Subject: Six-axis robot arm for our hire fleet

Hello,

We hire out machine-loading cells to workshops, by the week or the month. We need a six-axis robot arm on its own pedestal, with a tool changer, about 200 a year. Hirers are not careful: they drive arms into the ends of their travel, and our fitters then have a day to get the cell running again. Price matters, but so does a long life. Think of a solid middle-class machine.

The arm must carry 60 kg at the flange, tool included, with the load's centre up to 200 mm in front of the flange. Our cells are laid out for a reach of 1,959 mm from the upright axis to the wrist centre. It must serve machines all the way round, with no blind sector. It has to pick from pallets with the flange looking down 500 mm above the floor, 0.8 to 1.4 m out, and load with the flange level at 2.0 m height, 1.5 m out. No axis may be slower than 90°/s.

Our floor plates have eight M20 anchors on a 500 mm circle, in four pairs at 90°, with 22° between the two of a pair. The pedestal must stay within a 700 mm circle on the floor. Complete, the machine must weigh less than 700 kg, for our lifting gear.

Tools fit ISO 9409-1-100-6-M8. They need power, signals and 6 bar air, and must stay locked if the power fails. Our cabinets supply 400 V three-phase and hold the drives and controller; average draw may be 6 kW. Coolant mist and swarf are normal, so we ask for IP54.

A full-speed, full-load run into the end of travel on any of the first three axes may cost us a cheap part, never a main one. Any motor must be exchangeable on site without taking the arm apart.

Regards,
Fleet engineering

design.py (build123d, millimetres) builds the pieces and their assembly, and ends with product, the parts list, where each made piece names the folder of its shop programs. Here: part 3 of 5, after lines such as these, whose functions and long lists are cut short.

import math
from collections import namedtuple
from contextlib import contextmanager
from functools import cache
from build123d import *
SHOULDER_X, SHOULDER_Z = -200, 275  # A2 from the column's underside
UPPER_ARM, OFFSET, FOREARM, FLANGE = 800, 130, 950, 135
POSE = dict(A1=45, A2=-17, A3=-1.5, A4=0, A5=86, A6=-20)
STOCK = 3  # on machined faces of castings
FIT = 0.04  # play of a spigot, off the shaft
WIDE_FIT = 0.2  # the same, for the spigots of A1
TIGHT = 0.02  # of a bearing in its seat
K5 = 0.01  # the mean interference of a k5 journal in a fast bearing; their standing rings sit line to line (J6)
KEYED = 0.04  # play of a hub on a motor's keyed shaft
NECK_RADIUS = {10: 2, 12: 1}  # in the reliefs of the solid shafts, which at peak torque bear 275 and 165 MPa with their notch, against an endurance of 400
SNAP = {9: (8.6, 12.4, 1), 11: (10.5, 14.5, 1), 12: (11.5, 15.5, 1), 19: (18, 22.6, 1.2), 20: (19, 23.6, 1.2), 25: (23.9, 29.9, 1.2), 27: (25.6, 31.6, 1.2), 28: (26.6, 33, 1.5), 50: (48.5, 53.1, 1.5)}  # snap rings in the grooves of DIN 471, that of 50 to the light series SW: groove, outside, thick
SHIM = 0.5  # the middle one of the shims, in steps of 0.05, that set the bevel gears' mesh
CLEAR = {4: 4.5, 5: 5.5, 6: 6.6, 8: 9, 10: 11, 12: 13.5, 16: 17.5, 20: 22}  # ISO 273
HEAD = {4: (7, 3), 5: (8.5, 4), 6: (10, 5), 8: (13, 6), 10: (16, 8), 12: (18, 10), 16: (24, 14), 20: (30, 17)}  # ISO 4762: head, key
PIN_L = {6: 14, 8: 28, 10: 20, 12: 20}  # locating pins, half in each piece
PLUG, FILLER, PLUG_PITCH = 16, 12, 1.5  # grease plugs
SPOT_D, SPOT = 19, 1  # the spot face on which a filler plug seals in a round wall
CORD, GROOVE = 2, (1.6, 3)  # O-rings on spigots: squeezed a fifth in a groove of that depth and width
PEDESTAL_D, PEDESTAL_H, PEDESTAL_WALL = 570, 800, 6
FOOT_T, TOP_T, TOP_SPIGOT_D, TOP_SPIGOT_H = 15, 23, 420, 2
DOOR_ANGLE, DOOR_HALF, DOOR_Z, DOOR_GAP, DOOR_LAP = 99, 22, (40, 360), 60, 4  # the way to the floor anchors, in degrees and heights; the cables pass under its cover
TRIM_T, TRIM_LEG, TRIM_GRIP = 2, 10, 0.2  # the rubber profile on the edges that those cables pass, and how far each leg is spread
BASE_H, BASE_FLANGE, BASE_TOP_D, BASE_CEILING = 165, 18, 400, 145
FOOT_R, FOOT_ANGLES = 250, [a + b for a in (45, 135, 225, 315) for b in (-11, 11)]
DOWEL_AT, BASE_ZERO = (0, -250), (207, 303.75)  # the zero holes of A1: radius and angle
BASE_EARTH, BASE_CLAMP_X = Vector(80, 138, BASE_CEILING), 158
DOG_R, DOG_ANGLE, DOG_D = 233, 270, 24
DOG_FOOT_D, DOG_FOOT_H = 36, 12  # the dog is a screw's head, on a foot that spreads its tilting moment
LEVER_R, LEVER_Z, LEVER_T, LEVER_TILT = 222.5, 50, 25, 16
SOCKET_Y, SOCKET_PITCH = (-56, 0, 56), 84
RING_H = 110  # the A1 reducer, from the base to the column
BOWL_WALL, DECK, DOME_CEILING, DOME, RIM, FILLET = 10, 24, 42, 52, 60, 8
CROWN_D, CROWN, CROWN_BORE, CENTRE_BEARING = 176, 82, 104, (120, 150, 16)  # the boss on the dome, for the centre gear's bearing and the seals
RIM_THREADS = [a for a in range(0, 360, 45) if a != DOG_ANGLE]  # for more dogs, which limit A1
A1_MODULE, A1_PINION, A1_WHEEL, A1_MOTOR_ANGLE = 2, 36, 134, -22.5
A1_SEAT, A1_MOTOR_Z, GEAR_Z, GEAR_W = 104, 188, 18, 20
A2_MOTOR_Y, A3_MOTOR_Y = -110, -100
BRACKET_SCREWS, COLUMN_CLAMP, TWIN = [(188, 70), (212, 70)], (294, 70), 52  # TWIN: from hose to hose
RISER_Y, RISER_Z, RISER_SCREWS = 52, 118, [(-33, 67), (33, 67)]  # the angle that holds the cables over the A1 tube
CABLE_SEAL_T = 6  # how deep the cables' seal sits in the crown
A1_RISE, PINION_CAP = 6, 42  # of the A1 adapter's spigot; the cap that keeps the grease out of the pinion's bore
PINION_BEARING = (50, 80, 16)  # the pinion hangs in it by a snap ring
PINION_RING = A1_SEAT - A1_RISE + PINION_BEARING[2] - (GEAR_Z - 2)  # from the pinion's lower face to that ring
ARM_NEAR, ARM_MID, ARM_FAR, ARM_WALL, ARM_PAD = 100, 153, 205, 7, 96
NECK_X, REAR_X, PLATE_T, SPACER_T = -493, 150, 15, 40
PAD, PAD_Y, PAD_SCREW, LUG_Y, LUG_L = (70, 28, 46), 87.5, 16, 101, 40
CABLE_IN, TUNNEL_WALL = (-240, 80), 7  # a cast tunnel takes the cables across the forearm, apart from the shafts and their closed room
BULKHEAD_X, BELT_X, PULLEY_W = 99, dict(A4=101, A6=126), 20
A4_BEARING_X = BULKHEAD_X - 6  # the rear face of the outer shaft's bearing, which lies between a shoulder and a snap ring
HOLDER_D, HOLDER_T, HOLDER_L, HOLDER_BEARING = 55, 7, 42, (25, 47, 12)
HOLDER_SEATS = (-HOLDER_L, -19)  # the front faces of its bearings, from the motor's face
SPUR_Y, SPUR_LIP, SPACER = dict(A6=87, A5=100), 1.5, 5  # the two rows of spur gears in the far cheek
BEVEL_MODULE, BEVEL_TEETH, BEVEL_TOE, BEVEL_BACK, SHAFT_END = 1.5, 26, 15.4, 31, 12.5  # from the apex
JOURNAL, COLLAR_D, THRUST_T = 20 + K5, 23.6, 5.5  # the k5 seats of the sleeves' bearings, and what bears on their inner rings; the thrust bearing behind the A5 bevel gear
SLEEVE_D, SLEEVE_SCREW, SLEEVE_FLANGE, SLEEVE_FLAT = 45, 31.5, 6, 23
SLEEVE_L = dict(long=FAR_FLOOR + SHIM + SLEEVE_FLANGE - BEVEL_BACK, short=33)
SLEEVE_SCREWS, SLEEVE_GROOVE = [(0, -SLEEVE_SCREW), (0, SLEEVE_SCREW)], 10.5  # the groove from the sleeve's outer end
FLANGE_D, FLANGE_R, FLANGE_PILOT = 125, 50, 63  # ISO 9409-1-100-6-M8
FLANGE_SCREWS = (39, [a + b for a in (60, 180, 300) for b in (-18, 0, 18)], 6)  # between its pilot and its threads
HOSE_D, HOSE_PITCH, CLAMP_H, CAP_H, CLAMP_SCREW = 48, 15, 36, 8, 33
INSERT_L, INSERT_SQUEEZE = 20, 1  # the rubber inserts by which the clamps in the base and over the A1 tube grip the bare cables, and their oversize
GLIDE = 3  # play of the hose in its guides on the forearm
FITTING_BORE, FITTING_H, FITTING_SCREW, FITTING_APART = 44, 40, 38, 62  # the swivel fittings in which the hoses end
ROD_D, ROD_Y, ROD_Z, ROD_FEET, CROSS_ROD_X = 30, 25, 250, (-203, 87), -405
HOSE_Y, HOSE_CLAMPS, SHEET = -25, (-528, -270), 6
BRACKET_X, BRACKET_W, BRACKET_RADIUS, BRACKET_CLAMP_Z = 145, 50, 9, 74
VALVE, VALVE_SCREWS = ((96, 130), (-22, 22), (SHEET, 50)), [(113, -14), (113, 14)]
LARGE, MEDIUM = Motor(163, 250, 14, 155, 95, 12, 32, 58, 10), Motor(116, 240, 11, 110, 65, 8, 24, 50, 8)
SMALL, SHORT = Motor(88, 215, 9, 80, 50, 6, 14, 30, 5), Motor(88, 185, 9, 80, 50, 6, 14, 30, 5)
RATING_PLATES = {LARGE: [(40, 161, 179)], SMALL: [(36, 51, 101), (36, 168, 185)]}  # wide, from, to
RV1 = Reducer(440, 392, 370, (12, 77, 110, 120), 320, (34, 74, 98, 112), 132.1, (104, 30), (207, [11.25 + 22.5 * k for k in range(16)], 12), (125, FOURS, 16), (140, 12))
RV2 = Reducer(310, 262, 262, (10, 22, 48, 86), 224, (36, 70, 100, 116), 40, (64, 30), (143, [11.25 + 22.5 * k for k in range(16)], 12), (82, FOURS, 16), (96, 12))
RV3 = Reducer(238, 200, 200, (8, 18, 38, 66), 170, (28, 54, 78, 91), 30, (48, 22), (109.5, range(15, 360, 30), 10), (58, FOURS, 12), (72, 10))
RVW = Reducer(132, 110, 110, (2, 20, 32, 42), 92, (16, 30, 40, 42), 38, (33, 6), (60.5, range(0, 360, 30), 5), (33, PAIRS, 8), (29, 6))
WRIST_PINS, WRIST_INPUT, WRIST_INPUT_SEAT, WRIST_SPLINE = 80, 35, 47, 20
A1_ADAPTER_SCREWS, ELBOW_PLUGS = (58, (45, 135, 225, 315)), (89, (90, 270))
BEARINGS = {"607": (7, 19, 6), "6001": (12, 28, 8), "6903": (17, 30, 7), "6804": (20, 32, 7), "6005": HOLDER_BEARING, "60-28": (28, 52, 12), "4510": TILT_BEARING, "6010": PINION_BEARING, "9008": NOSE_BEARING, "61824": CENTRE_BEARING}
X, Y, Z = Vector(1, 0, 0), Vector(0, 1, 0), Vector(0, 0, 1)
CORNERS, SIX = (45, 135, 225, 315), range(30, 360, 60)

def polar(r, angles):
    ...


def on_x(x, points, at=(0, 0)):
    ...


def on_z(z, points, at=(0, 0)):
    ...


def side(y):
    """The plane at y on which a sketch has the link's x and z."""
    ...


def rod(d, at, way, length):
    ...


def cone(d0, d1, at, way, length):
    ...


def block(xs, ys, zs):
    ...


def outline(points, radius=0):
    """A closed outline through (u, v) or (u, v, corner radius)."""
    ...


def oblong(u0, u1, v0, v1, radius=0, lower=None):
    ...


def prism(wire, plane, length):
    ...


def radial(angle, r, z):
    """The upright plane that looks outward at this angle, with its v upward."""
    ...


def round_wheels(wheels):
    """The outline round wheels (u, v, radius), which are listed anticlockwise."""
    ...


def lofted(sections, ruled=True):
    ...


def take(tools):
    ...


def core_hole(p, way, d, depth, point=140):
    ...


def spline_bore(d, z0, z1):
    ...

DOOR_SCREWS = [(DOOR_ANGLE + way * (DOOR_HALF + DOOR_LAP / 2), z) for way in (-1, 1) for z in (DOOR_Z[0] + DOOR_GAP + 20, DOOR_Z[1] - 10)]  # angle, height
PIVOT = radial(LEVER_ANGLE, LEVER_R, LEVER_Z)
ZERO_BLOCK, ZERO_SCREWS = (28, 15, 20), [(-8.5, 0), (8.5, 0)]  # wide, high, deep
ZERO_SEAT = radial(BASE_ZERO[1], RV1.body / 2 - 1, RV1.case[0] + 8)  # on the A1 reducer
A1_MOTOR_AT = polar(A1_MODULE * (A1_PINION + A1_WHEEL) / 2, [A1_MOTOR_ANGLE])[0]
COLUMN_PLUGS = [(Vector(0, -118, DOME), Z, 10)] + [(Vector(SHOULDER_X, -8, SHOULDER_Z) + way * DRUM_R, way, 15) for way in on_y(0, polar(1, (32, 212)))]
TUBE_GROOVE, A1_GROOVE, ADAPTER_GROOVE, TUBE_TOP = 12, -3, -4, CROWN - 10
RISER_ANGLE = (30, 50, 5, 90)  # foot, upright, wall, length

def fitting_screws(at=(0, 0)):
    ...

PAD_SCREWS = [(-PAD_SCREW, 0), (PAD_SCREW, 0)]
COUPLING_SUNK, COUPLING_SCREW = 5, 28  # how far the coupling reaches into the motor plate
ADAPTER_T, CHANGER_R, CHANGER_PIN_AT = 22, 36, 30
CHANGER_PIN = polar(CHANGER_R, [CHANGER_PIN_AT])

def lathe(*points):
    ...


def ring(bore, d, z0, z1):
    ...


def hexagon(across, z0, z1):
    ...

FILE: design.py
def keyed_bore(motor, z0, z1):
    return rod(motor.shaft + KEYED, (0, 0, z0), Z, z1 - z0) + block((0, motor.shaft / 2 + min(0.4 * motor.key, 3) + 0.3), (-motor.key / 2, motor.key / 2), (z0, z1))


def cap_screw(m, length):
    head, key = HEAD[m]
    with BuildPart() as screw:
        add(lathe((0, -length), (m - 1.1, -length), (m, 0.55 - length), (m, 0), (head, 0), (head, 0.9 * m), (0.9 * head, m), (0, m)))
        take(hexagon(key, 0.45 * m, m))
    return screw.part


def dowel(d, length):
    with BuildPart() as pin:
        add(lathe((0, 0), (0.8 * d, 0), (d, 0.1 * d), (d, length - 0.1 * d), (0.8 * d, length), (0, length)))
    return pin.part


def make_pull_dowel():
    """Its outer end is tapped for a puller."""
    with BuildPart() as pin:
        add(dowel(6 + TIGHT / 2, 40))
        take([rod(4, (0, 0, 0), Z, 6), *core_hole(Vector(), Z, 3.3, 10)])
    return pin.part


def screw_plug(m, length, collar=0):
    with BuildPart() as plug:
        add(rod(m, (0, 0, -length), Z, length))
        if collar:
            add(rod(m + 5, (0, 0, 0), Z, collar))
        take(hexagon(m / 2, collar - 6, collar))
    return plug.part


def make_set_screw():
    with BuildPart() as screw:
        add(lathe((0, -6), (3.8, -6), (5, -5.4), (5, 0), (0, 0)))
        take(hexagon(2.5, -2, 0))
    return screw.part


def o_ring(bore):
    with BuildPart() as seal:
        Torus((bore + CORD) / 2, CORD / 2)
    return seal.part


def make_earth_lug():
    with BuildPart() as terminal:
        add([rod(12, (0, 0, 0), Z, 1), block((0, 10), (-3, 3), (0, 1)), rod(6, (8, 0, 3.2), X, 8)])
        take(rod(6.4, (0, 0, 0), Z, 1))
    return terminal.part


def diamond_pin(d):
    """Its upper half is a sliding fit on two narrow lands, so that it clocks a spigot and still gives 0.12 toward it"""
    length, flanks = PIN_L[d], [(0.4 * d, 0), (d / 12, d / 2), (-d / 12, d / 2)]
    with BuildPart() as locator:
        add(dowel(d + TIGHT, length))
        head = prism(outline(flanks + [(-u, -v) for u, v in flanks]), Plane.XY, 2 * length) & rod(d - FIT, (0, 0, 0), Z, 2 * length)
        take(rod(2 * d, (0, 0, length / 2), Z, length) - head)
    return locator.part

def liner(hole, deep, rim, tight):
    """A bush with a round lip, on which cables glide through a hole."""
    with BuildPart() as bush:
        revolve(Plane.XZ * Face(outline([(hole / 2 - 4, -deep, 1.5), ((hole + tight) / 2, -deep), ((hole + tight) / 2, 0), (hole / 2 + rim, 0), (hole / 2 + rim, 2), (hole / 2 - 4, 2, 3)])), Axis.Z)
    return bush.part


def trim_section():
    """It straddles the pedestal's wall, whose edge lies at v = 0; u runs outward from the wall's middle."""
    outer, inner = PEDESTAL_WALL / 2 + TRIM_T, PEDESTAL_WALL / 2 - TRIM_GRIP
    half = [(inner, 0), (inner, -TRIM_LEG), (outer, -TRIM_LEG, 1), (outer, TRIM_T, 3)]
    return Face(outline([*half, *[(-u, *rest) for u, *rest in half[::-1]]]))


def make_sill_trim():
    with BuildPart() as trim:
        revolve(Rot(Z=-DOOR_HALF) * Pos((PEDESTAL_D - PEDESTAL_WALL) / 2) * (Plane.XZ * trim_section()), Axis.Z, 2 * DOOR_HALF)
    return trim.part


def make_jamb_trim():
    with BuildPart() as trim:
        extrude(trim_section(), amount=DOOR_GAP - TRIM_T, dir=Z)
    return trim.part


def bearing_ring(bore, d, width, outer):
    race, track = bore + 0.32 * (d - bore), bore + 0.24 * (d - bore)
    with BuildPart() as part:
        if outer:
            add([ring(race + 0.1, d, 0, width), ring(track + 0.1, d, 0.35 * width, 0.65 * width)])
        else:
            add(ring(bore, race, 0, width))
            take(ring(track, d, 0.35 * width - 0.02, 0.65 * width + 0.02))
    return part.part


def lip_seal(bore, d, width):
    """Its back is at z = 0; the open side looks to the grease, whose pressure closes the lip."""
    with BuildPart() as seal:
        add(lathe((bore, 0), (d, 0), (d, width), (d - 3, width), (d - 3, 2), (bore + 4, 2), (bore + 4, width - 1), (bore, width - 1)))
    return seal.part


def shoulder_buffer(b):
    with BuildPart() as buffer:
        add(lathe((0, -16), (b.stud, -16), (b.stud, 0), (b.d, 0), (b.d, b.h - 4), (b.d - 8, b.h), (0, b.h)))
    return buffer.part


def make_elbow_buffer():
    wide, thick, high = PAD
    with BuildPart() as buffer:
        extrude(Face(oblong(-wide / 2, wide / 2, -thick / 2, thick / 2, 3)), amount=high, dir=Z)
        take([rod(6, p, Z, 8) for p in on_z(0, PAD_SCREWS)])
    return buffer.part


def make_pivot_screw():
    with BuildPart() as screw:
        add(lathe((0, -58), (12, -58), (12, -40), (15.7, -40), (15.7, -39.4), (15.96, -39.2), (15.96, 0), (24, 0), (24, 10), (22, 11), (0, 11)))
        take(hexagon(8, 5, 11))
    return screw.part


def sockets(m):
    """Where the power plug and the encoder plug seat on a motor."""
    high, apart = (25, 22) if m is LARGE else (22, 22) if m is MEDIUM else (17, 16)
    return list(zip(on_z(m.length - 70, [(m.side / 2 + high, apart), (m.side / 2 + high, -apart)]), ("Main power plug" if m is LARGE else "Power plug", "Encoder plug")))


PLUGS = {"Main power plug": (40, 90), "Power plug": (23, 75), "Encoder plug": (17, 62)}  # thread, length; no one fits another's socket


def motor_housing(m):
    half, length = m.side / 2, m.length
    notch = m.circle / math.sqrt(2) - HEAD[m.screw][0] / 2 - 1.5
    cross = lambda inset: outline([(u * c - v * s, u * s + v * c) for c, s in ((1, 0), (0, 1), (-1, 0), (0, -1)) for u, v in ((half - inset, notch - inset), (notch - inset, notch - inset), (notch - inset, half - inset))], 3)
    cover = length - 0.16 * m.side
    with BuildPart() as housing:
        extrude(Face(oblong(-half, half, -half, half, 0.08 * m.side)), amount=m.flange, dir=Z)
        add(rod(m.pilot - FIT, (0, 0, -3), Z, 3))
        add([prism(cross(1.5), Plane.XY, cover), lofted([(Plane.XY.offset(z), cross(inset)) for z, inset in ((cover, 0), (length - 7, 0), (length - 2, 4))])])
        add([block((x - 0.03 * m.side, x + 0.03 * m.side), (6 - half, half - 6), (length - 3, length)) for x in (0.115 * m.side * k for k in range(-2, 3))])
        take([block((half - 4, half), (v - 0.02 * m.side, v + 0.02 * m.side), (m.flange + 12, cover - 10)).rotate(Axis.Z, a) for a in range(0, 360, 90) for v in (5 - notch, notch - 5)])
        add([rod(0.05 * m.side, p, Z, 3) for p in on_z(length - 3, [(u * (half - 11), v * (notch - 11)) for u in (-1, 1) for v in (-1, 1)])])
        for p, plug in sockets(m):
            add([rod(max(PLUGS[plug][0] + 3, 26), p, Z, 54), rod(PLUGS[plug][0], p, -Z, 10), block((half - 3, p.X), (p.Y - 12, p.Y + 12), (p.Z + 24, p.Z + 50))])
        for wide, z0, z1 in RATING_PLATES.get(m, []):
            add(prism(oblong(-wide / 2, wide / 2, z0, z1, 2), side(half - 1), 1))
        for z in {LARGE: [length - 48], MEDIUM: [34, 150]}.get(m, []):
            add([rod(14, (0, half - 3, z), Y, 10), Solid.make_torus(14, 4, Plane((0, half + 19, z), x_dir=X))])
        take([rod(CLEAR[m.screw], p, Z, m.flange) for p in on_z(0, polar(m.circle, CORNERS))])
        take([rod(0.84 * m.side, (0, 0, z0 * length), Z, (z1 - z0) * length) for z0, z1 in ((0.08, 0.6), (0.64, 0.95))] + [rod(m.shaft + 0.06, (0, 0, -3), Z, 0.7 * length)])
    return housing.part


def motor_inside(m, which):
    bore, d, z0, z1 = dict(stator=(0.54 * m.side, 0.84 * m.side, 0.1, 0.56), brake=(m.shaft + 0.5, 0.74 * m.side, 0.64, 0.82), encoder=(m.shaft + 0.5, 0.5 * m.side, 0.82, 0.93))[which]
    with BuildPart() as part:
        add(ring(bore, d, z0 * m.length, z1 * m.length))
    return part.part


def motor_rotor(m):
    with BuildPart() as rotor:
        add(rod(m.shaft, (0, 0, -m.shaft_length), Z, m.shaft_length + 0.9 * m.length))
        add([rod(0.54 * m.side - 1.6, (0, 0, 0.11 * m.length), Z, 0.44 * m.length), rod(m.shaft + 8, (0, 0, 0.08 * m.length + 0.05), Z, 0.52 * m.length - 0.1)])
        add(block((0, m.shaft / 2 + min(0.4 * m.key, 3)), (-m.key / 2, m.key / 2), (4 - m.shaft_length, -10)))
    return rotor.part


def motor_plug(name):
    d, length = PLUGS[name]
    with BuildPart() as plug:
        add(lathe((0, -10), (d, -10), (d, 0), (d + 3, 0), (d + 3, -22), (d, -24), (d, -30), (d + 2, -32), (d + 2, 17 - length), (0.8 * d, 9 - length), (0.7 * d, -length), (0, -length)))
    return plug.part


def steps(rv):
    """Of a reducer: the main bearings' depth and width, the ring pins' radius and the throw of its cranks or cams."""
    return (4, 5, 0.8, 0.4) if rv is RVW else (0.055 * rv.carrier, round(0.42 * rv.stages[0]), 0.014 * rv.carrier, 0.005 * rv.carrier)


def ring_pins(rv):
    return WRIST_PINS if rv is RVW else 40


def play(rv):
    return FIT if rv is RVW else WIDE_FIT if rv is RV1 else WIDE_FIT / 2


CRANKS, POSTS = (60, 180, 300), (0, 120, 240)
A1_DRAIN = (radial(95.5, RV1.body / 2 - SPOT, 38).origin, radial(95.5, 0, 0).z_dir)  # the outlet of its grease, at the lowest place


def reducer_case(rv):
    (z0, z1, z2, z3), (a, b, _, _), (t, _, pin, _), (r, angles, m) = rv.case, rv.stages, steps(rv), rv.case_screws
    body, spigot = rv.body - play(rv), rv.spigot - play(rv)
    with BuildPart() as case:
        add(lathe((rv.carrier + 2, z0), (body, z0), (body, z1), (rv.d, z1), (rv.d, z2), (spigot, z2), (spigot, z3 - 1), (rv.spigot - 2, z3), (rv.carrier + 2, z3), (rv.carrier + 2, b), (rv.carrier - t, b), (rv.carrier - t, a), (rv.carrier + 2, a)))
        add([rod(2 * pin, p, Z, b - a) for p in on_z(a, polar((rv.carrier - t) / 2, [360 * k / ring_pins(rv) for k in range(ring_pins(rv))]))])
        if rv is RV1:  # the notches, in which its screws stand
            add(ring(rv.body - 2, rv.d, z1 - 29, z1).cut(*[prism(oblong(rv.body / 2 + 1, rv.d, -23, 23, 8), Plane.XY, z1).rotate(Axis.Z, angle) for angle in angles]))
            add([rod(12, p, Z, z1 - z0 - 29) for p in on_z(z0, polar(rv.body / 2 + 2, [angle + 11.25 for angle in angles]))])
        if rv is RVW:  # its end shield, with holes for the grease
            add(ring(WRIST_INPUT + 1, rv.carrier + 4, z3 - 1.5, z3).cut(*[rod(14, p, Z, 2) for p in on_z(z3 - 2, polar(rv.crank[0], SIX))]))
        take([rod(CLEAR[m], p, Z, z2 - z1) for p in on_z(z1, polar(r, angles))])
        take(ring(rv.spigot - 5, rv.spigot, z2 + 2.5, z2 + 6.5))
        if rv is RV1:
            take([rod(FILLER, A1_DRAIN[0], -A1_DRAIN[1], (rv.body - rv.carrier) / 2 + t), rod(SPOT_D, *A1_DRAIN, SPOT + 1)])
            take([prism(oblong(-15, 15, -9, 9), ZERO_SEAT, 3), *[rod(4, ZERO_SEAT.from_local_coords(p), -ZERO_SEAT.z_dir, 12) for p in ZERO_SCREWS]])
    return case.part


def reducer_o_ring(rv):
    with BuildPart() as seal:
        add(Solid.make_torus(rv.spigot / 2 - 1, 1.5, Plane.XY.offset(rv.case[2] + 4.5)))
    return seal.part


def carrier_threads(rv):
    """Points, size and depth of the tapped holes in a reducer's output face."""
    r, angles, m = rv.out_screws
    return [(p, m, rv.stages[0] - 1.5) for p in on_z(0, polar(r, angles))] + [(p, 5, 14) for p in on_z(0, polar(66, CORNERS)) if rv is RV1] + [(p, 6, 10) for p in on_z(0, polar(*FLANGE_SCREWS[:2])) if rv is RVW]


def reducer_carrier(rv):
    (a, b, c, _), (t, w, _, _), (r, d) = rv.stages, steps(rv), rv.crank
    with BuildPart() as carrier:
        add([lathe((0, 0), (rv.carrier - 1.4, 0), (rv.carrier - play(rv), 0.6), (rv.carrier - play(rv), a - w), (rv.carrier - 2 * t, a - w), (rv.carrier - 2 * t, a), (0, a)),
             lathe((0, b), (rv.carrier - 2 * t, b), (rv.carrier - 2 * t, b + w), (rv.carrier, b + w), (rv.carrier, c), (0, c)),
             *[rod(1.35 * d, p, Z, b - a + 2) for p in on_z(a - 1, polar(r, POSTS + CRANKS * (rv is RVW)))]])
        take([rod(rv.pin[1], (-rv.pin[0], 0, 0), Z, PIN_L[rv.pin[1]] / 2 + 1), *[rod(m, p, Z, depth) for p, m, depth in carrier_threads(rv)]])
        if rv is RVW:
            take([rod(rv.bore, (0, 0, 0), Z, c), rod(WRIST_INPUT_SEAT, (0, 0, 5), Z, c)])
        else:
            take([rod(rv.bore, (0, 0, a - 6), Z, c), *[rod(d, p, Z, c) for p in on_z(a / 3, polar(r, CRANKS))]])
        if rv is RV1:
            take([rod(100, (0, 0, 0), Z, a), rod(140, (0, 0, a - 6), Z, 4)])
    return carrier.part


def reducer_bearing(rv):
    t, w, _, _ = steps(rv)
    with BuildPart() as bearing:
        add(ring(rv.carrier - 2 * t + 0.06, rv.carrier + 2, 0, w - 0.05))
    return bearing.part


def reducer_disc(rv):
    (a, b, _, _), (t, _, pin, throw), (r, d) = rv.stages, steps(rv), rv.crank
    rim = (rv.carrier - t) / 2 - pin - throw - 0.2
    with BuildPart() as disc:
        with BuildSketch():
            Circle(rim)
            with PolarLocations(rim + 1.2 * pin, ring_pins(rv) - 1):
                Circle(2 * pin, mode=Mode.SUBTRACT)
            Circle(WRIST_INPUT_SEAT / 2 if rv is RVW else rv.bore / 2 + throw + 0.2, mode=Mode.SUBTRACT)
            for angles, play in ((CRANKS, throw + 0.3 if rv is RVW else 0), (POSTS, throw + 0.3)):
                with Locations(polar(r, angles)):
                    Circle(0.675 * d + play, mode=Mode.SUBTRACT)
        extrude(amount=(b - a) / 2 - 0.4)
    return disc.part


def reducer_crank(rv):
    (a, b, c, end), throw, (r, d) = rv.stages, steps(rv)[3], rv.crank
    with BuildPart() as crank:
        add([rod(d, (0, 0, a / 3), Z, end - a / 3), rod(2 * r - rv.bore - 0.4, (0, 0, c + 1), Z, end - c - 1)])
        add([rod(1.35 * d, (x, 0, z), Z, (b - a) / 2 - 0.4) for x, z in ((throw, a + 0.2), (-throw, (a + b) / 2 + 0.2))])
    return crank.part


def make_a1_input():
    seat, journal, (bore, _, width) = RING_H + GEAR_Z, RING_H + DOME_CEILING, CENTRE_BEARING
    with BuildPart() as sleeve:
        add(lathe((104, RV1.stages[0] - 5.9), (132, RV1.stages[0] - 5.9), (132, seat - 10), (170, seat - 10), (170, seat), (132 - FIT, seat), (132 - FIT, seat + 12), (128, seat + 12), (128, journal), (bore, journal), (bore, journal + width - 0.5), (104, journal + width - 0.5)))
        add(ring(130, 139, RV1.stages[0] - 5.9, RV1.stages[0] - 2.1))
        take([rod(6, p, Z, 10) for p in on_z(seat - 10, polar(76, SIX))])
    return sleeve.part


def input_gear(rv, adapter, motor, motor_y):
    face = ARM_NEAR - motor_y
    with BuildPart() as gear:
        add([rod(rv.bore - 0.1, (0, 0, rv.stages[1]), Z, 80), rod(adapter.hub, (0, 0, face - 72), Z, 66)])
        take(keyed_bore(motor, face - motor.shaft_length - 2, face))
    return gear.part


def wrist_input(d, end):
    """The input shaft, splined for a shaft of d: open for the shafts that pass through A4, closed for A5 and A6."""
    with BuildPart() as sleeve:
        add([lathe((0, 5), (WRIST_INPUT, 5), (WRIST_INPUT, end - 1), (WRIST_INPUT - 1, end), (0, end)), rod(RVW.bore, (0, 0, RVW.stages[0] + 0.05), Z, 16.9)])
        take(spline_bore(d, WRIST_SPLINE, RVW.case[3]))
        if end > RVW.case[3]:
            take([rod(d - 5, (0, 0, 0), Z, end), rod(d + 0.1, (0, 0, RVW.case[3]), Z, end)])
    return sleeve.part


def wrist_cam():
    with BuildPart() as cam:
        add(rod(WRIST_INPUT_SEAT, (steps(RVW)[3], 0, 0), Z, (RVW.stages[1] - RVW.stages[0]) / 2 - 0.4))
        take(rod(RVW.bore + 0.06, (0, 0, 0), Z, RVW.stages[0]))
    return cam.part


BEVEL_FLANK = [(-1.25, 0.44), (-0.8, 0.56), (-0.4, 0.66), (0, 0.8), (0.4, 0.98), (0.8, 1.19), (1.3, 1.51)]  # height over the pitch cone and half the gap, in modules


def bevel_gear(bore):
    """A mitre gear with its apex at the origin and a tooth on the x axis."""
    m, half = BEVEL_MODULE, math.sqrt(0.5)
    reach = m * BEVEL_TEETH / 2 / half
    at = lambda up, across, f: Vector((reach + up) * half, across, (reach - up) * half) * f
    flank = [(up * m, across * m) for up, across in BEVEL_FLANK]
    gap = Solid.make_loft([Wire.make_polygon([at(u, v, f) for u, v in flank] + [at(u, -v, f) for u, v in flank[::-1]]) for f in (0.6, 1.1)], True)
    corners = [at(-2 * m, 0, 0.71), at(m, 0, 0.71), at(m, 0, 1), at(-2 * m, 0, 1)]
    with BuildPart() as gear:
        add(lathe((0, BEVEL_TOE), (2 * corners[0].X, BEVEL_TOE), *[(2 * p.X, p.Z) for p in corners[1:]], (30, corners[3].Z), (30, BEVEL_BACK - 1), (COLLAR_D, BEVEL_BACK - 1), (COLLAR_D, BEVEL_BACK), (0, BEVEL_BACK)))
        take([gap.rotate(Axis.Z, 360 * (k + 0.5) / BEVEL_TEETH) for k in range(BEVEL_TEETH)])
        take(spline_bore(bore, 10, BEVEL_BACK))
        if bore in NECK_RADIUS:
            take(rod(bore, (0, 0, BEVEL_BACK), -Z, NECK_RADIUS[bore]))
    return gear.part


def pulley_radius(count):
    return 2.5 * count / math.pi - 0.6  # AT5


def pulley(count, width, bore, flanged=False, hub=None):
    r = pulley_radius(count)
    with BuildPart() as wheel:
        add(rod(2 * r, (0, 0, 0), Z, width))
        take([block((r - 1.1, r + 1), (-1.3, 1.3), (0, width)).rotate(Axis.Z, 360 * k / count) for k in range(count)])
        if flanged:
            add([rod(2 * r + 6, (0, 0, z), Z, 1) for z in (0, width - 1)])
        if hub:
            add(rod(hub[0], (0, 0, hub[1]), Z, hub[2] - hub[1]))
        take(bore)
    return wheel.part


PULLEY_SCREW = 12  # from the motor's face to the set screw in the pulley's hub
PULLEY_HUB = BELT_X["A4"] - A4_BEARING_X  # of the pulley on the outer shaft, which bears on the inner ring


def motor_pulley(bore, hub):
    """Its cone leads it into the belt."""
    r = pulley_radius(32)
    return [pulley(32, PULLEY_W, bore, hub=hub), cone(2 * r - 2.2, 2 * r - 9, (0, 0, 0), -Z, 1.5)]


def make_a4_motor_pulley():
    """Its hub runs in the holder's bearings, so the motor's keyed shaft brings it torque alone."""
    face, (bore, _, width) = REAR_X + PLATE_T - BELT_X["A4"], HOLDER_BEARING
    (floor, _, thick), end = SNAP[bore], face + HOLDER_SEATS[1] + width
    parts = motor_pulley(keyed_bore(SMALL, face - SMALL.shaft_length - 2, face), (bore + K5, PULLEY_W, end + 3))
    with BuildPart() as wheel:
        add([*parts, rod(bore + 5, (0, 0, PULLEY_W), Z, face + HOLDER_SEATS[0] - PULLEY_W)])
        take(ring(floor, bore + 1, end, end + thick + 0.1))
    return wheel.part


def make_a6_motor_pulley():
    face = REAR_X + PLATE_T - BELT_X["A6"]
    parts = motor_pulley(keyed_bore(SMALL, 0, face), (30, PULLEY_W, face - 5))
    with BuildPart() as wheel:
        add(parts)
        take(rod(5, (0, 0, face - PULLEY_SCREW), Y, 16))
    return wheel.part


def belt(width, *wheels):
    outer, inner = (prism(round_wheels([(x, y, pulley_radius(count) + back) for x, y, count in wheels]), Plane.XY, width) for back in (1.5, 0))
    with BuildPart() as band:
        add(outer - inner)
    return band.part


HALF_TOOTH = 180 / BEVEL_TEETH


def make_coupling():
    with BuildPart() as coupling:
        add(rod(26, (0, 0, 0), Z, 41))
        take([spline_bore(10, 0, 14), keyed_bore(SMALL, 14, 41), rod(5, (0, 0, COUPLING_SCREW), Y, 14)])
    return coupling.part


def plain_ring(bore, d, width):
    with BuildPart() as part:
        add(ring(bore, d, 0, width))
    return part.part


def snap_ring(floor, d, thick):
    with BuildPart() as part:
        add(ring(*sorted((floor, d)), 0, thick))
        take(block((0, d), (-0.75, 0.75), (0, thick)))
    return part.part


def make_sleeve_shim():
    with BuildPart() as shim:
        add(rod(72, (0, 0, 0), Z, SHIM) & block((-SLEEVE_FLAT, SLEEVE_FLAT), (-40, 40), (0, SHIM)))
        take([rod(SLEEVE_D + 0.2, (0, 0, 0), Z, SHIM), *[rod(CLEAR[5], p, Z, SHIM) for p in on_z(0, SLEEVE_SCREWS)]])
    return shim.part


def cap_plug(d, deep, head, tight):
    """A cup that is pushed into a hole of d, flush or up to its head."""
    with BuildPart() as cap:
        add(lathe((0, 0), (d + tight, 0), (d + tight, 1 - deep), (d - 1, -deep), (d - 4, -deep), (d - 4, -1.5), (0, -1.5)))
        if head:
            add(lathe((0, 0), (head, 0), (head, 1), (head - 2, 2), (0, 2)))
    return cap.part


SOCKETS = ("Power socket", "Encoder socket", "Tool socket")


def socket(code):
    """Its coding rib stands at another place in each of the three."""
    with BuildPart() as part:
        add([prism(oblong(-22, 22, -48, 48, 5), Plane.XY, 4), prism(oblong(-20, 20, -36, 36, 4), Plane.XY, 30), prism(oblong(-17, 17, -33, 33, 3), Plane.XY.offset(-18), 18)])
        take([prism(oblong(-17, 17, -33, 33, 3), Plane.XY.offset(12), 18), *[rod(CLEAR[4], (0, s * SOCKET_PITCH / 2, 0), Z, 4) for s in (-1, 1)]])
        add(block((13, 18), (20 * code - 22, 20 * code - 18), (10, 28)))
    return part.part


def hose_shell(high, bore=HOSE_D, twin=0):
    """Half a clamp or guide, with feet that high; the hose runs along x, or two hoses that far apart."""
    hoses, feet = {-twin / 2, twin / 2}, (-twin / 2 - CLAMP_SCREW, twin / 2 + CLAMP_SCREW)
    with BuildPart() as clamp:
        add([rod(HOSE_D + 16, (-10, y, 0), X, 20) & block((-10, 10), (-99, 99), (-40, 0)) for y in hoses])
        add([rod(16, (0, y, -high), Z, high) for y in feet])
        take([rod(11, (0, y, -high), -Z, 30) for y in feet])
        take([*[rod(bore, (-10, y, 0), X, 20) for y in hoses], *[rod(CLEAR[6], (0, y, -CLAMP_H), Z, CLAMP_H) for y in feet]])
    return clamp.part


def make_hose_fitting():
    """The hose turns in it. All but the swivel on the A3 axis have an insert that grips and seals the cables"""
    with BuildPart() as fitting:
        extrude(Face(oblong(-29, 29, -FITTING_SCREW - 10, FITTING_SCREW + 10, 20)), amount=6, dir=Z)
        add(lathe((0, 0), (58, 0), (58, FITTING_H - 2), (54, FITTING_H), (0, FITTING_H)))
        take([rod(FITTING_BORE - 2, (0, 0, 0), Z, 10), rod(HOSE_D + 0.5, (0, 0, 10), Z, FITTING_H), *[rod(CLEAR[6], p, Z, 6) for p in on_z(0, fitting_screws())]])
    return fitting.part


def make_cable_seal():
    """It turns with the column and closes the mouth of the A1 tube; its flat lies against the riser bracket"""
    passing = [(line["d"], x, y) for line in cables() for body, (x, y, z), _ in line["through"] if body == "column" and z == COLUMN.position.Z + CROWN - CABLE_SEAL_T]
    with BuildPart() as seal:
        add(lathe((0, -CABLE_SEAL_T), (CROWN_BORE - 1, -CABLE_SEAL_T), (CROWN_BORE + 0.8, 1 - CABLE_SEAL_T), (CROWN_BORE + 0.8, 0), (CROWN_BORE + 10, 0), (CROWN_BORE + 10, 2), (CROWN_BORE, 4), (0, 4)))
        take([block((-60, 60), (RISER_Y, 60), (0, 4)), *[rod(d, (x, y, -CABLE_SEAL_T), Z, CABLE_SEAL_T + 4) for d, x, y in passing]])
    return seal.part


def make_clamp_insert():
    local = insert_places()[1].inverse()
    passing = [(line["d"], spot(local, p)) for line in cables() for body, p, _ in line["through"] if body == "column" and p[2] == COLUMN.position.Z + CROWN - CABLE_SEAL_T]
    with BuildPart() as insert:
        with BuildSketch():
            Circle((HOSE_D + INSERT_SQUEEZE) / 2)
            for d, p in passing:
                with Locations((p.X, p.Y)):
                    Circle(d / 2, mode=Mode.SUBTRACT)
        extrude(amount=INSERT_L / 2, both=True)
    return insert.part


def rod_clamp(kind):
    """Clamps for a rod along x: with a foot, with a socket for a second rod, or with a face for a plate."""
    half, high = (22, 24) if kind == "foot" else (32, 26)
    with BuildPart() as clamp:
        add(prism(oblong(-half, half, -high, 30 if kind == "plate" else high, 4), Plane.YZ.offset(-20), 40))
        for p, way in [(Vector(x, 5.5 - half, high - 3), Z) for x in (-10, 10) if kind != "plate"] + [(Vector(x, -24, -high), -Z) for x in (-10, 10) if kind == "plate"]:
            add(cap_screw(6, 3).moved(Plane(p, z_dir=way).location))
        if kind == "foot":
            add([block((-14, 14), (-16, 16), (-33, -20)), block((-14, 14), (-41, 41), (-40, -32))])
            take([rod(CLEAR[8], (0, y, -40), Z, 8) for y in (-32, 32)])
        if kind == "tee":
            add(rod(42, (0, 20, 0), Y, 38))
            take(rod(ROD_D, (0, 18, 0), Y, 40))
        if kind == "plate":
            take([rod(d, (0, y, 30), -Z, 13) for d, y in ((6, -24), (8, 0), (6, 24))])
        take([rod(ROD_D, (-20, 0, 0), X, 40), block((-20, 20), (-33, 0), (-1, 1))])
    return clamp.part


def make_rod_cap():
    with BuildPart() as cap:
        add(lathe((0, 0), (ROD_D - FIT, 0), (ROD_D - FIT, -8), (ROD_D + 2, -8), (ROD_D + 2, 1), (ROD_D - 2, 3), (0, 3)))
    return cap.part


MASTER_L, TOOL_SIDE_L, MODULE_GLANDS = 48, 42, (22, 39)
AIR_PORTS, AIR_Z, VALVE_PORTS = (75, 105), 24, [(104, 16), (122, 16), (122, 38), (104, 38)]  # to lock and to open; on the valve also its supply and its coils
LOCK_R, LOCK_Z, LOCK_BALL, LOCK_STROKE = 20, 10, 10, 14  # the ball lock
MASTER_SCREWS, MODULE_SCREWS = (on_x(x, [(-16, z), (16, z)]) for x, z in ((80, 30), (84, 31)))  # under the heads of the two modules' screws
MODULE_SCREW_L = 40


def module_holes(points, d, more=0):
    """For the screws of a module, from their tips outward."""
    return [rod(d, p - X * (MODULE_SCREW_L + 2), X, MODULE_SCREW_L + 2 + more) for p in points]


def make_changer_master():
    with BuildPart() as master:
        add(lathe((0, -4), (50 - FIT, -4), (50 - FIT, 0), (98, 0), (100, 1), (100, MASTER_L - 1), (98, MASTER_L), (44, MASTER_L), (44, MASTER_L + 18), (36, MASTER_L + 24), (0, MASTER_L + 24)))
        take([rod(d, p + Z * z, Z, MASTER_L) for p in on_z(0, polar(CHANGER_R, range(0, 360, 60))) for d, z in ((CLEAR[6], 0), (11, 10))])
        take([*[rod(10, p, -p + Z * p.Z, 6) for p in on_z(AIR_Z, polar(50, (255, 285)))], rod(6, (*CHANGER_PIN[0], 0), Z, PIN_L[6] / 2 + 1)])
        add([rod(11, p, p - Z * p.Z, 16) for p in on_z(AIR_Z, polar(48, AIR_PORTS))])  # push-in fittings
        take(module_holes(MASTER_SCREWS, 5))
        take([rod(2 * LOCK_R - LOCK_BALL + 0.06, (0, 0, 28), Z, 38), *[rod(LOCK_BALL + 0.06, p, p - Z * p.Z, 12) for p in on_z(MASTER_L + LOCK_Z, polar(11, SIX))]])
    return master.part


def make_changer_piston():  # the conical spring behind it, which keeps it locked without air, is left out; its coils nest in the 2 mm that the stroke leaves
    with BuildPart() as piston:
        add(lathe((0, 44), (2 * LOCK_R - LOCK_BALL, 44), (2 * LOCK_R - LOCK_BALL, 62), (22, 66), (0, 66)))
    return piston.part


def make_changer_ball():
    with BuildPart() as ball:
        Sphere(LOCK_BALL / 2)
    return ball.part


def make_changer_tool_side():
    """Its outer end repeats the face of the tool flange."""
    length = TOOL_SIDE_L
    with BuildPart() as body:
        add(lathe((0, 25), (44, 25), (44, 0), (106, 0), (110, 2), (110, 20), (106, 20), (106, 23), (FLANGE_D, 23), (FLANGE_D, length - 1), (FLANGE_D - 2, length), (FLANGE_PILOT, length), (FLANGE_PILOT, length - 7), (0, length - 7)))
        take(ring(40, 2 * LOCK_R + LOCK_BALL + 0.1, LOCK_Z - 4.6, LOCK_Z + 5.1))  # the race of the balls
        take([*module_holes(MODULE_SCREWS, 5), *[rod(8, p, -Z, 14) for p in on_z(length, polar(FLANGE_R, SIX))], rod(8, (FLANGE_R, 0, length), -Z, PIN_L[8] / 2 + 1)])
    return body.part


def make_master_module():
    """The robot's lines end here; its spring pins meet the pads of the tool's module as the two halves lock."""
    with BuildPart() as module:
        add(prism(oblong(44, 92, -24, 24, 5), Plane.XY.offset(12), MASTER_L - 12) - rod(100, (0, 0, 0), Z, MASTER_L))
        add([rod(14, (74, 24, z), Y, 16) for z in MODULE_GLANDS] + [rod(10, (74, -24, MODULE_GLANDS[0]), -Y, 10)])
        take(module_holes(MASTER_SCREWS, CLEAR[5]) + [rod(10, p, X, 20) for p in MASTER_SCREWS])
    return module.part


def make_tool_module():
    with BuildPart() as module:
        extrude(Face(oblong(46, 92, -24, 24, 5)), amount=TOOL_SIDE_L - 2, dir=Z)
        take([rod(FLANGE_D, (0, 0, 0), Z, TOOL_SIDE_L), *module_holes(MODULE_SCREWS, CLEAR[5]), *[rod(10, p, X, 20) for p in MODULE_SCREWS]])
    return module.part


def make_valve():
    xs, ys, zs = VALVE
    with BuildPart() as valve:
        add(prism(oblong(*xs, *ys, 3), Plane.XY.offset(zs[0]), zs[1] - zs[0]))
        add([rod(11, (x, ys[1], z), Y, 10) for x, z in VALVE_PORTS[:3]] + [rod(10, (VALVE_PORTS[3][0], ys[0], VALVE_PORTS[3][1]), -Y, 10)])
        take([rod(CLEAR[4], p, Z, zs[1]) for p in on_z(0, VALVE_SCREWS)])
    return valve.part


def course(points, step):
    """Points and directions at even steps along a smooth line that keeps inside these corners."""
    p = [Vector(q) for q in points]
    ends = [p[0], *[(a + b) / 2 for a, b in zip(p[1:-2], p[2:-1])], p[-1]]
    line = Wire([Edge.make_bezier(a, corner, b) for a, corner, b in zip(ends, p[1:-1], ends[1:])])
    count = round(line.length / step)
    return [(line.position_at(k / count), line.tangent_at(k / count)) for k in range(count + 1)]


def across(stations):
    """A direction square to the line at each station, that does not twist."""
    normal, normals = Plane(stations[0][0], z_dir=stations[0][1]).x_dir, []
    for _, way in stations:
        normal = (normal - way * normal.dot(way)).normalized()
        normals.append(normal)
    return normals


def ribbed_hose(points):
    stations = course(points, HOSE_PITCH / 3)
    planes = [Plane(p, x_dir=n, z_dir=way) for (p, way), n in zip(stations, across(stations))]
    outer, inner = ([Wire.make_circle(HOSE_D / 2 - wall - (0, 0.6, 3.5)[k % 3], plane) for k, plane in enumerate(planes)] for wall in (0, 1.5))
    with BuildPart() as hose:
        add(Solid(Shell([*Shell.make_loft(outer, True).faces(), *Shell.make_loft(inner, True).faces(), Face(outer[0], [inner[0]]), Face(outer[-1], [inner[-1]])])), clean=False)
    return hose.part


CLAMP_Z = RIM + 2 + PLATE_T + CLAMP_H
HOSE_Z = ROD_Z + 30 + SHEET + CLAMP_H
HARNESS_HOSE = [(112, -184, 224), (215, -190, 212), (294, -160, 145), (298, -80, 76), *[(COLUMN_CLAMP[0] - TWIN / 2, y, CLAMP_Z) for y in (25, 65, 95)]]
COLUMN_HOSE = [(140, -190, 273), (235, -190, 269), (318, -140, 215), (332, -55, 140), *[(COLUMN_CLAMP[0] + TWIN / 2, y, CLAMP_Z) for y in (10, 65, 95)]]
FOREARM_HOSE = [(238, 58, 340), (232, -30, 330), (130, -58, 312), (-60, -42, 322), *[(x, HOSE_Y, HOSE_Z - GLIDE / 2) for x in (-190, -250, -550, -600)], (-700, -5, 318), (-830, 12, 308), (-915, 26, 308), (-972, 40, 288)]
TOOL_HOSE = [(172, 0, -105), *[(BRACKET_X + CLAMP_H, 0, z) for z in (-45, 5, 52, 162)], (126, 56, 194)]
ELBOW_LOOP = [(0, 304, 0), (2, 370, 80), (-48, 362, 180), (-146, 280, 208), (CABLE_IN[0], 180, CABLE_IN[1])]  # it turns with the forearm and keeps its shape, at a radius of about 100 (10 cable diameters)
ARM_LOOP = [(121, 440, -66), (281, 334, 30), (250, 227, 359)]  # of the tool hose, behind the elbow


BASE = Location((0, 0, PEDESTAL_H), (0, 0, -POSE["A1"]))
COLUMN = Location((0, 0, PEDESTAL_H + BASE_H + RING_H))
ARM = COLUMN * Location((SHOULDER_X, 0, SHOULDER_Z), (0, -POSE["A2"], 0))
FORE = ARM * Location((0, 0, UPPER_ARM), (0, -POSE["A3"], 0))
FORK = FORE * Location((-FOREARM, 0, OFFSET), (-POSE["A4"], 0, 0))
TILT = FORK * Location((0, 0, 0), (0, -POSE["A5"], 0))
TOOL = TILT * Plane((-FLANGE, 0, 0), x_dir=Z, z_dir=-X).location * Location((0, 0, 0), (0, 0, -POSE["A6"]))


def spot(frame, p=(0, 0, 0)):
    return (frame * Location(Vector(p))).position


def heading(frame, way=Z):
    return spot(frame, way) - frame.position


def stand(frame, at, way=Z, x=None):
    """A place in a frame, with the piece's z along way."""
    return frame * Plane(Vector(at), x_dir=x or (Y if abs(way.X) > 0.99 else X - way * way.X), z_dir=way).location


def up(place, z, turn=0):
    return place * Location((0, 0, z), (0, 0, turn))


def over(place, z=0):
    """The same axis, upside down."""
    return place * Location((0, 0, z), (180, 0, 0))


# ---------------------------------------------------------------- putting it together, in order
PLACES, BODIES, JOINS, ORDER, COPY = {}, {"frame": []}, [], [[]], {}


def place(name, body, *places):
    names = []
    for where in places:
        PLACES.setdefault(name, []).append(where)
        names.append(f"{name}-{len(PLACES[name])}")
    BODIES.setdefault(body, []).extend(names)
    return names


def step(names, way=None, travel=0, **more):
    ORDER[-1].append({"put": names, **({"from": [round(v, 6) for v in way * math.copysign(1, travel)], "travel": abs(travel)} if travel else {}), **more})


def fit(name, body, where, travel=0, way=Z, **joins):
    """One copy, which comes from travel along its own way; joins name what it is pressed, bonded or welded to."""
    copy, = place(name, body, where)
    step([copy], heading(where, way), travel)
    JOINS.extend([copy, other, kind] for kind, other in joins.items())
    return copy


def screws(m, length, body, frame, points, way, travel=0):
    """Cap screws 12.9 whose heads look along way. Their thread lock also seals the holes that run into a grease room."""
    step(place(f"Cap screw M{m}x{length}, thread lock", body, *[stand(frame, p, way) for p in points]), heading(frame, way), travel or length + 5)


def o_ring_on(spigot, d, body, where):
    """Stretched over the spigot, it grips the floor of its groove."""
    copy, = place(f"O-ring {d - 2 * CORD}x{CORD}", body, where)
    step([copy], in_place="opened")
    JOINS.append([copy, spigot, "press"])


def earth(body, where):
    """A ring terminal under a screw of its own, on a serrated washer and bare metal."""
    fit("Serrated washer", body, where, 15)
    fit("Earth lug", body, up(where, 0.7), 15)
    fit("Cap screw M6x10", body, up(where, 1.7), 15)
    COPY[body + " earth"] = (body, spot(where, (16, 0, 3.9)), heading(where, -X))


def snap(size, body, where):
    step(place(f"Snap ring {size}", body, where), in_place="opened")


def bore_snap(size, body, where):
    step(place(f"Bore snap ring {size}", body, where), in_place="opened")


def pin(d, body, where, into):
    """A diamond pin, pressed half into the piece behind this place; x points to the spigot's middle or away from it."""
    fit(f"Diamond pin {d}x{PIN_L[d]}", body, up(where, -PIN_L[d] / 2), PIN_L[d], press=into)


def clock(rv, body, carrier, into):
    pin(rv.pin[1], body, over(carrier * Location((-rv.pin[0], 0, 0))), into)


def caps(name, body, into, *places):
    for where in places:
        fit(name, body, where, 15, press=into)


@contextmanager
def aside(name, way, travel):
    ORDER.append([])
    yield
    steps = ORDER.pop()
    ORDER[-1].append({"group": name, "steps": steps})
    step(["@" + name], way, travel)

def bearing(size, where, inner, outer, travel):
    """inner and outer: the body of each ring."""
    rings = place(f"Bearing {size} inner ring", inner, where) + place(f"Bearing {size} outer ring", outer, where)
    step(rings, heading(where), travel)
    return rings


def pressed(*pairs):
    """Where a bearing's seat is drawn at its nominal size it is a transition fit (h6, k5, J7) between shoulders, hubs and snap rings"""
    JOINS.extend([a, b, "press"] for a, b in pairs)


def reducer(size, axis, case, carrier, rotor, travel=0):
    """Each of case, carrier and rotor is a body and its place; the rotor has its piece's name too."""
    rv = REDUCERS[size]
    (a, b, _, _), (_, w, _, throw), at = rv.stages, steps(rv), carrier[1]
    parts = place(f"{size} reducer case", *case) + place(f"{size} reducer carrier", *carrier) + place(*rotor)
    if rv is RVW:
        parts += place("Wrist reducer cam", carrier[0], up(at, a + 0.2), up(at, (a + b) / 2 + 0.2, 180))
        parts += place("Wrist reducer input bearing", carrier[0], up(at, a - 7), up(at, a + 17)) + place("Wrist reducer input seal", carrier[0], up(at, 5))
    else:
        parts += place(f"{size} reducer crankshaft", carrier[0], *[at * Location(p) for p in on_z(0, polar(rv.crank[0], CRANKS))])
    parts += place(f"{size} reducer disc", carrier[0], at * Location((throw, 0, a + 0.2)), at * Location((-throw, 0, (a + b) / 2 + 0.2)))
    parts += place(f"{size} reducer main bearing", case[0], up(case[1], a - w + 0.05), up(case[1], b))
    parts += place(f"{size} reducer O-ring", *case)
    step(parts, heading(at), travel)
    COPY[axis + " reducer"] = parts
    return parts[2]


def motor(size, axis, body, where, rotor_turn=0):
    """The motor with its two plugs; returns its rotor."""
    parts = place(f"{size} motor housing", body, where) + place(f"{size} motor rotor", axis + " rotor", up(where, 0, rotor_turn))
    parts += [place(f"{size} motor {which}", body, where)[0] for which in ("stator", "brake", "encoder")]
    step(parts)
    for p, plug in sockets(MOTORS[size]):
        fit(plug, body, where * Location(p), -14)
    COPY[axis + " motor"], COPY[axis + " plugs"] = parts, [(spot(where, p - Z * PLUGS[plug][1]), heading(where)) for p, plug in sockets(MOTORS[size])]
    return parts[1]


def motor_screws(m, length, body, where):
    screws(m.screw, length, body, where, on_z(m.flange, polar(m.circle, CORNERS)), Z, m.length + length)


def clamp_screws(body, where, twin=0):
    screws(6, 50, body, where, on_z(CAP_H, [(0, way * (twin / 2 + CLAMP_SCREW)) for way in (-1, 1)]), Z, 80)


def hose_clamp(body, where, *hoses, twin=0):
    """Two halves; each hose is the name, place and way in of one that is laid between them."""
    kind = "Twin clamp" if twin else "Hose clamp"
    lower = fit(kind + " foot", body, where, 60)
    laid = [fit(name, body, at, 120, way, clamp=lower) for name, at, way in hoses]
    upper = fit(kind + " cap", body, over(where), -60)
    JOINS.extend([upper, hose, "clamp"] for hose in laid)
    clamp_screws(body, where, twin)


def cable_clamp(body, where, insert):
    hose_clamp(body, where, ("Clamp insert", insert, heading(insert.inverse() * where)))


def hose_fitting(body, where, name="Hose fitting"):
    fit(name, body, where, 30)
    screws(6, 12, body, where, on_z(6, fitting_screws()), Z, 50)
    return spot(where, Z * FITTING_H)


def mate(gear, axis):
    """The place of the mitre gear that meshes with this one and looks along axis."""
    own = heading(gear)
    turned = axis.get_signed_angle(heading(gear, X), own)
    return Plane(gear.position, x_dir=own.rotate(Axis((0, 0, 0), axis), HALF_TOOTH - turned), z_dir=axis).location


@contextmanager
def sleeved(length, body, seat, name, shaft, where, sealed=False):
    """A shaft in a sleeve with its shim, O-ring and two bearings. The second bearing is pressed on the shaft by its inner ring, and with it into the sleeve by a ram on both rings."""
    long = SLEEVE_L[length]
    sleeve = fit(f"{length.capitalize()} sleeve", body, seat)
    fit("Sleeve shim", body, up(seat, long - SLEEVE_FLANGE - SHIM), -long)
    o_ring_on(sleeve, SLEEVE_D, body, up(seat, long - SLEEVE_GROOVE))
    if sealed:
        fit("Seal 20x28x4", body, over(seat, 12), 20, press=sleeve)
    front = bearing("6804", seat, shaft, body, -15)
    with aside(shaft + " and bearing", heading(seat), long + 60):
        copy = fit(name, shaft, where)
        yield sleeve, copy
        rear = bearing("6804", up(seat, long - 7), shaft, body, -long - 40)
    for inner, outer in (front, rear):
        pressed((inner, copy), (outer, sleeve))


def sleeve_screws(length, body, seat):
    screws(5, 14, body, seat, on_z(SLEEVE_L[length], SLEEVE_SCREWS), Z, 60)


def bevel(d, body, apex):
    """On its spline, between the shaft's shoulder and a snap ring."""
    COPY[body + " bevel"] = fit(f"Bevel gear {d}", body, apex, -50)
    snap(d - 1, body, up(apex, BEVEL_TOE - SNAP[d - 1][2]))


def loose(name, size, body, on, where, travel):
    """A spur gear with its ball bearing; returns the inner ring."""
    with aside(body, heading(where), travel):
        gear = fit(name, body, where)
        inner, outer = bearing(size, up(where, SPUR_LIP), on, body, 15)
        bore_snap(BEARINGS[size][1], body, up(where, SPUR_LIP + BEARINGS[size][2]))
    pressed((outer, gear))
    return inner


def cartridge(body, apex, shaft):
    """A cross shaft of the wrist in its sleeve, with its bevel gear; returns the sleeve and the shaft."""
    seat = up(apex, BEVEL_BACK)
    with aside(body + " cartridge", heading(seat), 140):
        with sleeved("long", "fork", seat, shaft, body, apex) as (sleeve, copy):
            if shaft == "Pinion shaft":
                pressed((loose("Transfer gear", "6804", "A6 transfer gear", body, up(apex, SPUR_Y["A6"]), -110), copy))
                fit("Spacer 20", body, up(seat, SLEEVE_L["long"]), -110)
        bevel(20, body, apex)
    sleeve_screws("long", "fork", seat)
    return sleeve, copy


REDUCERS, MOTORS = dict(A1=RV1, A2=RV2, A3=RV3, Wrist=RVW), {"Main": LARGE, "Elbow": MEDIUM, "Wrist": SMALL, "Flange": SHORT}
A1_CENTRE, A1_MOTOR = up(COLUMN, GEAR_Z, A1_MOTOR_ANGLE), stand(COLUMN, (*A1_MOTOR_AT, A1_MOTOR_Z), Z, -X)
PINION_TURN = A1_MOTOR_ANGLE + 180 / A1_PINION
A2_CASE, A3_CASE = stand(COLUMN, (SHOULDER_X, ARM_NEAR, SHOULDER_Z), -Y), stand(FORE, (0, ARM_NEAR, 0), -Y)
A2_MOTOR, A3_MOTOR = up(A2_CASE, ARM_NEAR - A2_MOTOR_Y, 180), up(A3_CASE, ARM_NEAR - A3_MOTOR_Y, 90)
BASE_CLAMP = stand(BASE, (BASE_CLAMP_X, 0, BASE_CEILING - STOCK - CLAMP_H), -Z)
RISER_CLAMP = stand(COLUMN, (0, RISER_Y - CLAMP_H, RISER_Z), -Y, Z)


def build_pedestal():
    foot = fit("Foot ring", "frame", up(BASE, -PEDESTAL_H))
    shell = fit("Pedestal shell", "frame", up(BASE, FOOT_T - PEDESTAL_H), 50, weld=foot)  # fillet welds, from inside
    fit("Top plate", "frame", BASE, 50, weld=shell)
    fit("Dowel 12x50", "frame", stand(BASE, (*DOWEL_AT, -16)), 60, press="Top plate-1")
    sill = up(BASE, DOOR_Z[0] - PEDESTAL_H, DOOR_ANGLE)
    fit("Sill trim", "frame", sill, 20, clamp=shell)
    for way in (-1, 1):
        fit("Jamb trim", "frame", up(sill, TRIM_T, way * DOOR_HALF) * Location(((PEDESTAL_D - PEDESTAL_WALL) / 2, 0, 0), (0, 0, 90 + way * 90)), 20, Y, clamp=shell)
    fit("Door cover", "frame", up(BASE, -PEDESTAL_H, DOOR_ANGLE), 40, X)
    for angle, z in DOOR_SCREWS:
        screws(6, 10, "frame", BASE * radial(angle, PEDESTAL_D / 2 + 3, z - PEDESTAL_H).location, [Vector()], Z)


def build_turret():
    carrier = up(BASE, BASE_H)
    with aside("turret", Z, 120):
        fit("Base", "frame", BASE)
        earth("frame", stand(BASE, BASE_EARTH, -Z, Y))
        with aside("column", Z, 60):
            fit("Column", "column", COLUMN)
            fit("Seal 100x120x8", "column", over(COLUMN, DOME_CEILING + CENTRE_BEARING[2] + 10), 80, press="Column-1")
            with aside("A1 gearing", -Z, 80):
                reducer("A1", "A1", ("column", up(COLUMN, -RING_H)), ("frame", carrier), ("A1 reducer input", "A1 centre gear", up(A1_CENTRE, -RING_H - GEAR_Z)))
                fit("Centre gear", "A1 centre gear", A1_CENTRE, 30)
                screws(6, 20, "A1 centre gear", A1_CENTRE, on_z(12, polar(76, SIX)), Z)
                pressed((bearing("61824", up(COLUMN, DOME_CEILING), "A1 centre gear", "column", 25)[0], "A1 reducer input-1"))
                fit("Filler plug", "column", stand(up(COLUMN, -RING_H), *A1_DRAIN), 30)
            screws(12, 55, "column", COLUMN, on_z(RV1.case[1] - RING_H, polar(*RV1.case_screws[:2])), -Z, 130)
            with aside("cable tube", -Z, 200):
                o_ring_on(fit("Cable tube", "frame", carrier), 100, "frame", up(carrier, TUBE_GROOVE))
            screws(5, 16, "frame", carrier, on_z(-6, polar(66, CORNERS)), -Z)
            for where in (over(carrier, -6), up(COLUMN, TUBE_TOP)):
                fit("Tube liner", "frame", where, 40, press="Cable tube-1")
            clock(RV1, "frame", carrier, COPY["A1 reducer"][1])
            zero = up(COLUMN, -RING_H) * ZERO_SEAT.location
            fit("Zero block", "column", zero, 20)
            screws(4, 30, "column", zero, on_z(ZERO_BLOCK[2], ZERO_SCREWS), Z)
            dog = stand(up(COLUMN, 0, DOG_ANGLE), (DOG_R, 0, 0), -Z)
            fit("Dog foot", "column", dog, 15)
            screws(16, 35, "column", dog, [Z * DOG_FOOT_H], Z)
            COPY["dog"] = ORDER[-1][-1]["put"][0]
            caps("Thread cap 12", "column", "Column-1", *[stand(COLUMN, p, -Z) for p in on_z(0, polar(DOG_R, RIM_THREADS))])
        screws(16, 45, "frame", BASE, on_z(BASE_CEILING, polar(*RV1.out_screws[:2])), -Z, 200)
        cable_clamp("frame", BASE_CLAMP, insert_places()[0])
        fit("Stop lever", "stop lever", up(BASE * PIVOT.location, 0, LEVER_TILT), 60)
        fit("Pivot screw", "frame", up(BASE * PIVOT.location, LEVER_T + 0.5), 70)
    for corner in CORNERS:
        pair = on_z(BASE_FLANGE, polar(FOOT_R, [a for a in FOOT_ANGLES if abs(a - corner) < 45]))
        step(place("Cap screw M20x40", "frame", *[BASE * Location(p) for p in pair]), path=[[0, 0, 45], [round(v, 2) for v in heading(BASE, Vector(polar(160, [corner])[0]))]])
    seat, pinion = up(A1_MOTOR, A1_SEAT - A1_MOTOR_Z, 180), up(A1_MOTOR, GEAR_Z - 2 - A1_MOTOR_Z, PINION_TURN)
    with aside("A1 input", Z, 420):
        o_ring_on(fit("A1 adapter", "column", seat), 90, "column", up(seat, A1_GROOVE))
        inner, outer = bearing("6010", up(seat, -A1_RISE), "A1 rotor", "column", -30)
        fit("A1 pinion", "A1 rotor", pinion, -120)  # a tube backs the inner ring, through the seal's empty seat
        snap(PINION_BEARING[0], "A1 rotor", up(pinion, PINION_RING))
        fit("Seal 50x72x8", "column", over(seat, 28), -80, press="A1 adapter-1")
        fit("Bore cap 42", "A1 rotor", over(pinion), 10, press="A1 pinion-1")
        pressed((inner, "A1 pinion-1"), (outer, "A1 adapter-1"))
    screws(10, 45, "column", seat, on_z(28, polar(*A1_ADAPTER_SCREWS)), Z, 120)
    caps("Cable seal", "column", "Column-1", up(COLUMN, CROWN))
    fit("Riser bracket", "column", stand(COLUMN, (0, RISER_Y, CROWN), X, Y), 30, Y)
    screws(6, 14, "column", COLUMN, on_z(CROWN + RISER_ANGLE[2], RISER_SCREWS), Z, 80)
    cable_clamp("column", RISER_CLAMP, insert_places()[1])
    with aside("A1 motor", Z, 200):
        motor("Main", "A1", "column", A1_MOTOR, PINION_TURN)  # its keyed shaft slides into the pinion
    motor_screws(LARGE, 35, "column", A1_MOTOR)
    for at, way, _ in COLUMN_PLUGS:
        fit("Grease plug", "column", stand(COLUMN, at, way), 30)


def build_drive(axis, body, case, carrier, rv, adapter, size, where, lengths):
    """Reducer, adapter and motor of A2 or A3, on the link that carries them."""
    seat = up(where, -adapter.h, -90 if axis == "A3" else 0)
    gear = reducer(axis, axis, (body, case), ("upper arm", carrier), (f"{axis} reducer input gear", axis + " rotor", up(where, -(where.position - case.position).length)), -260)
    screws(rv.case_screws[2], lengths[0], body, case, on_z(rv.case[1], polar(*rv.case_screws[:2])), -Z)
    clock(rv, "upper arm", carrier, COPY[axis + " reducer"][1])
    with aside(axis + " adapter", heading(where), 260):
        copy = fit(f"{axis} adapter", body, seat)
        o_ring_on(copy, adapter.spigot, body, up(seat, ADAPTER_GROOVE))
        fit(f"Seal {adapter.hub}x{adapter.seal}x8", body, over(seat), 20, press=copy)
    screws(8, lengths[1], body, seat, on_z(adapter.t, polar(adapter.circle, adapter.angles)), Z, 230)
    with aside(axis + " motor", heading(where), 240):
        JOINS.append([motor(size, axis, body, where), gear, "glue"])  # the input gear is bonded on the keyed shaft first, and goes in and out with the motor
    motor_screws(MOTORS[size], lengths[2], body, where)
    return seat
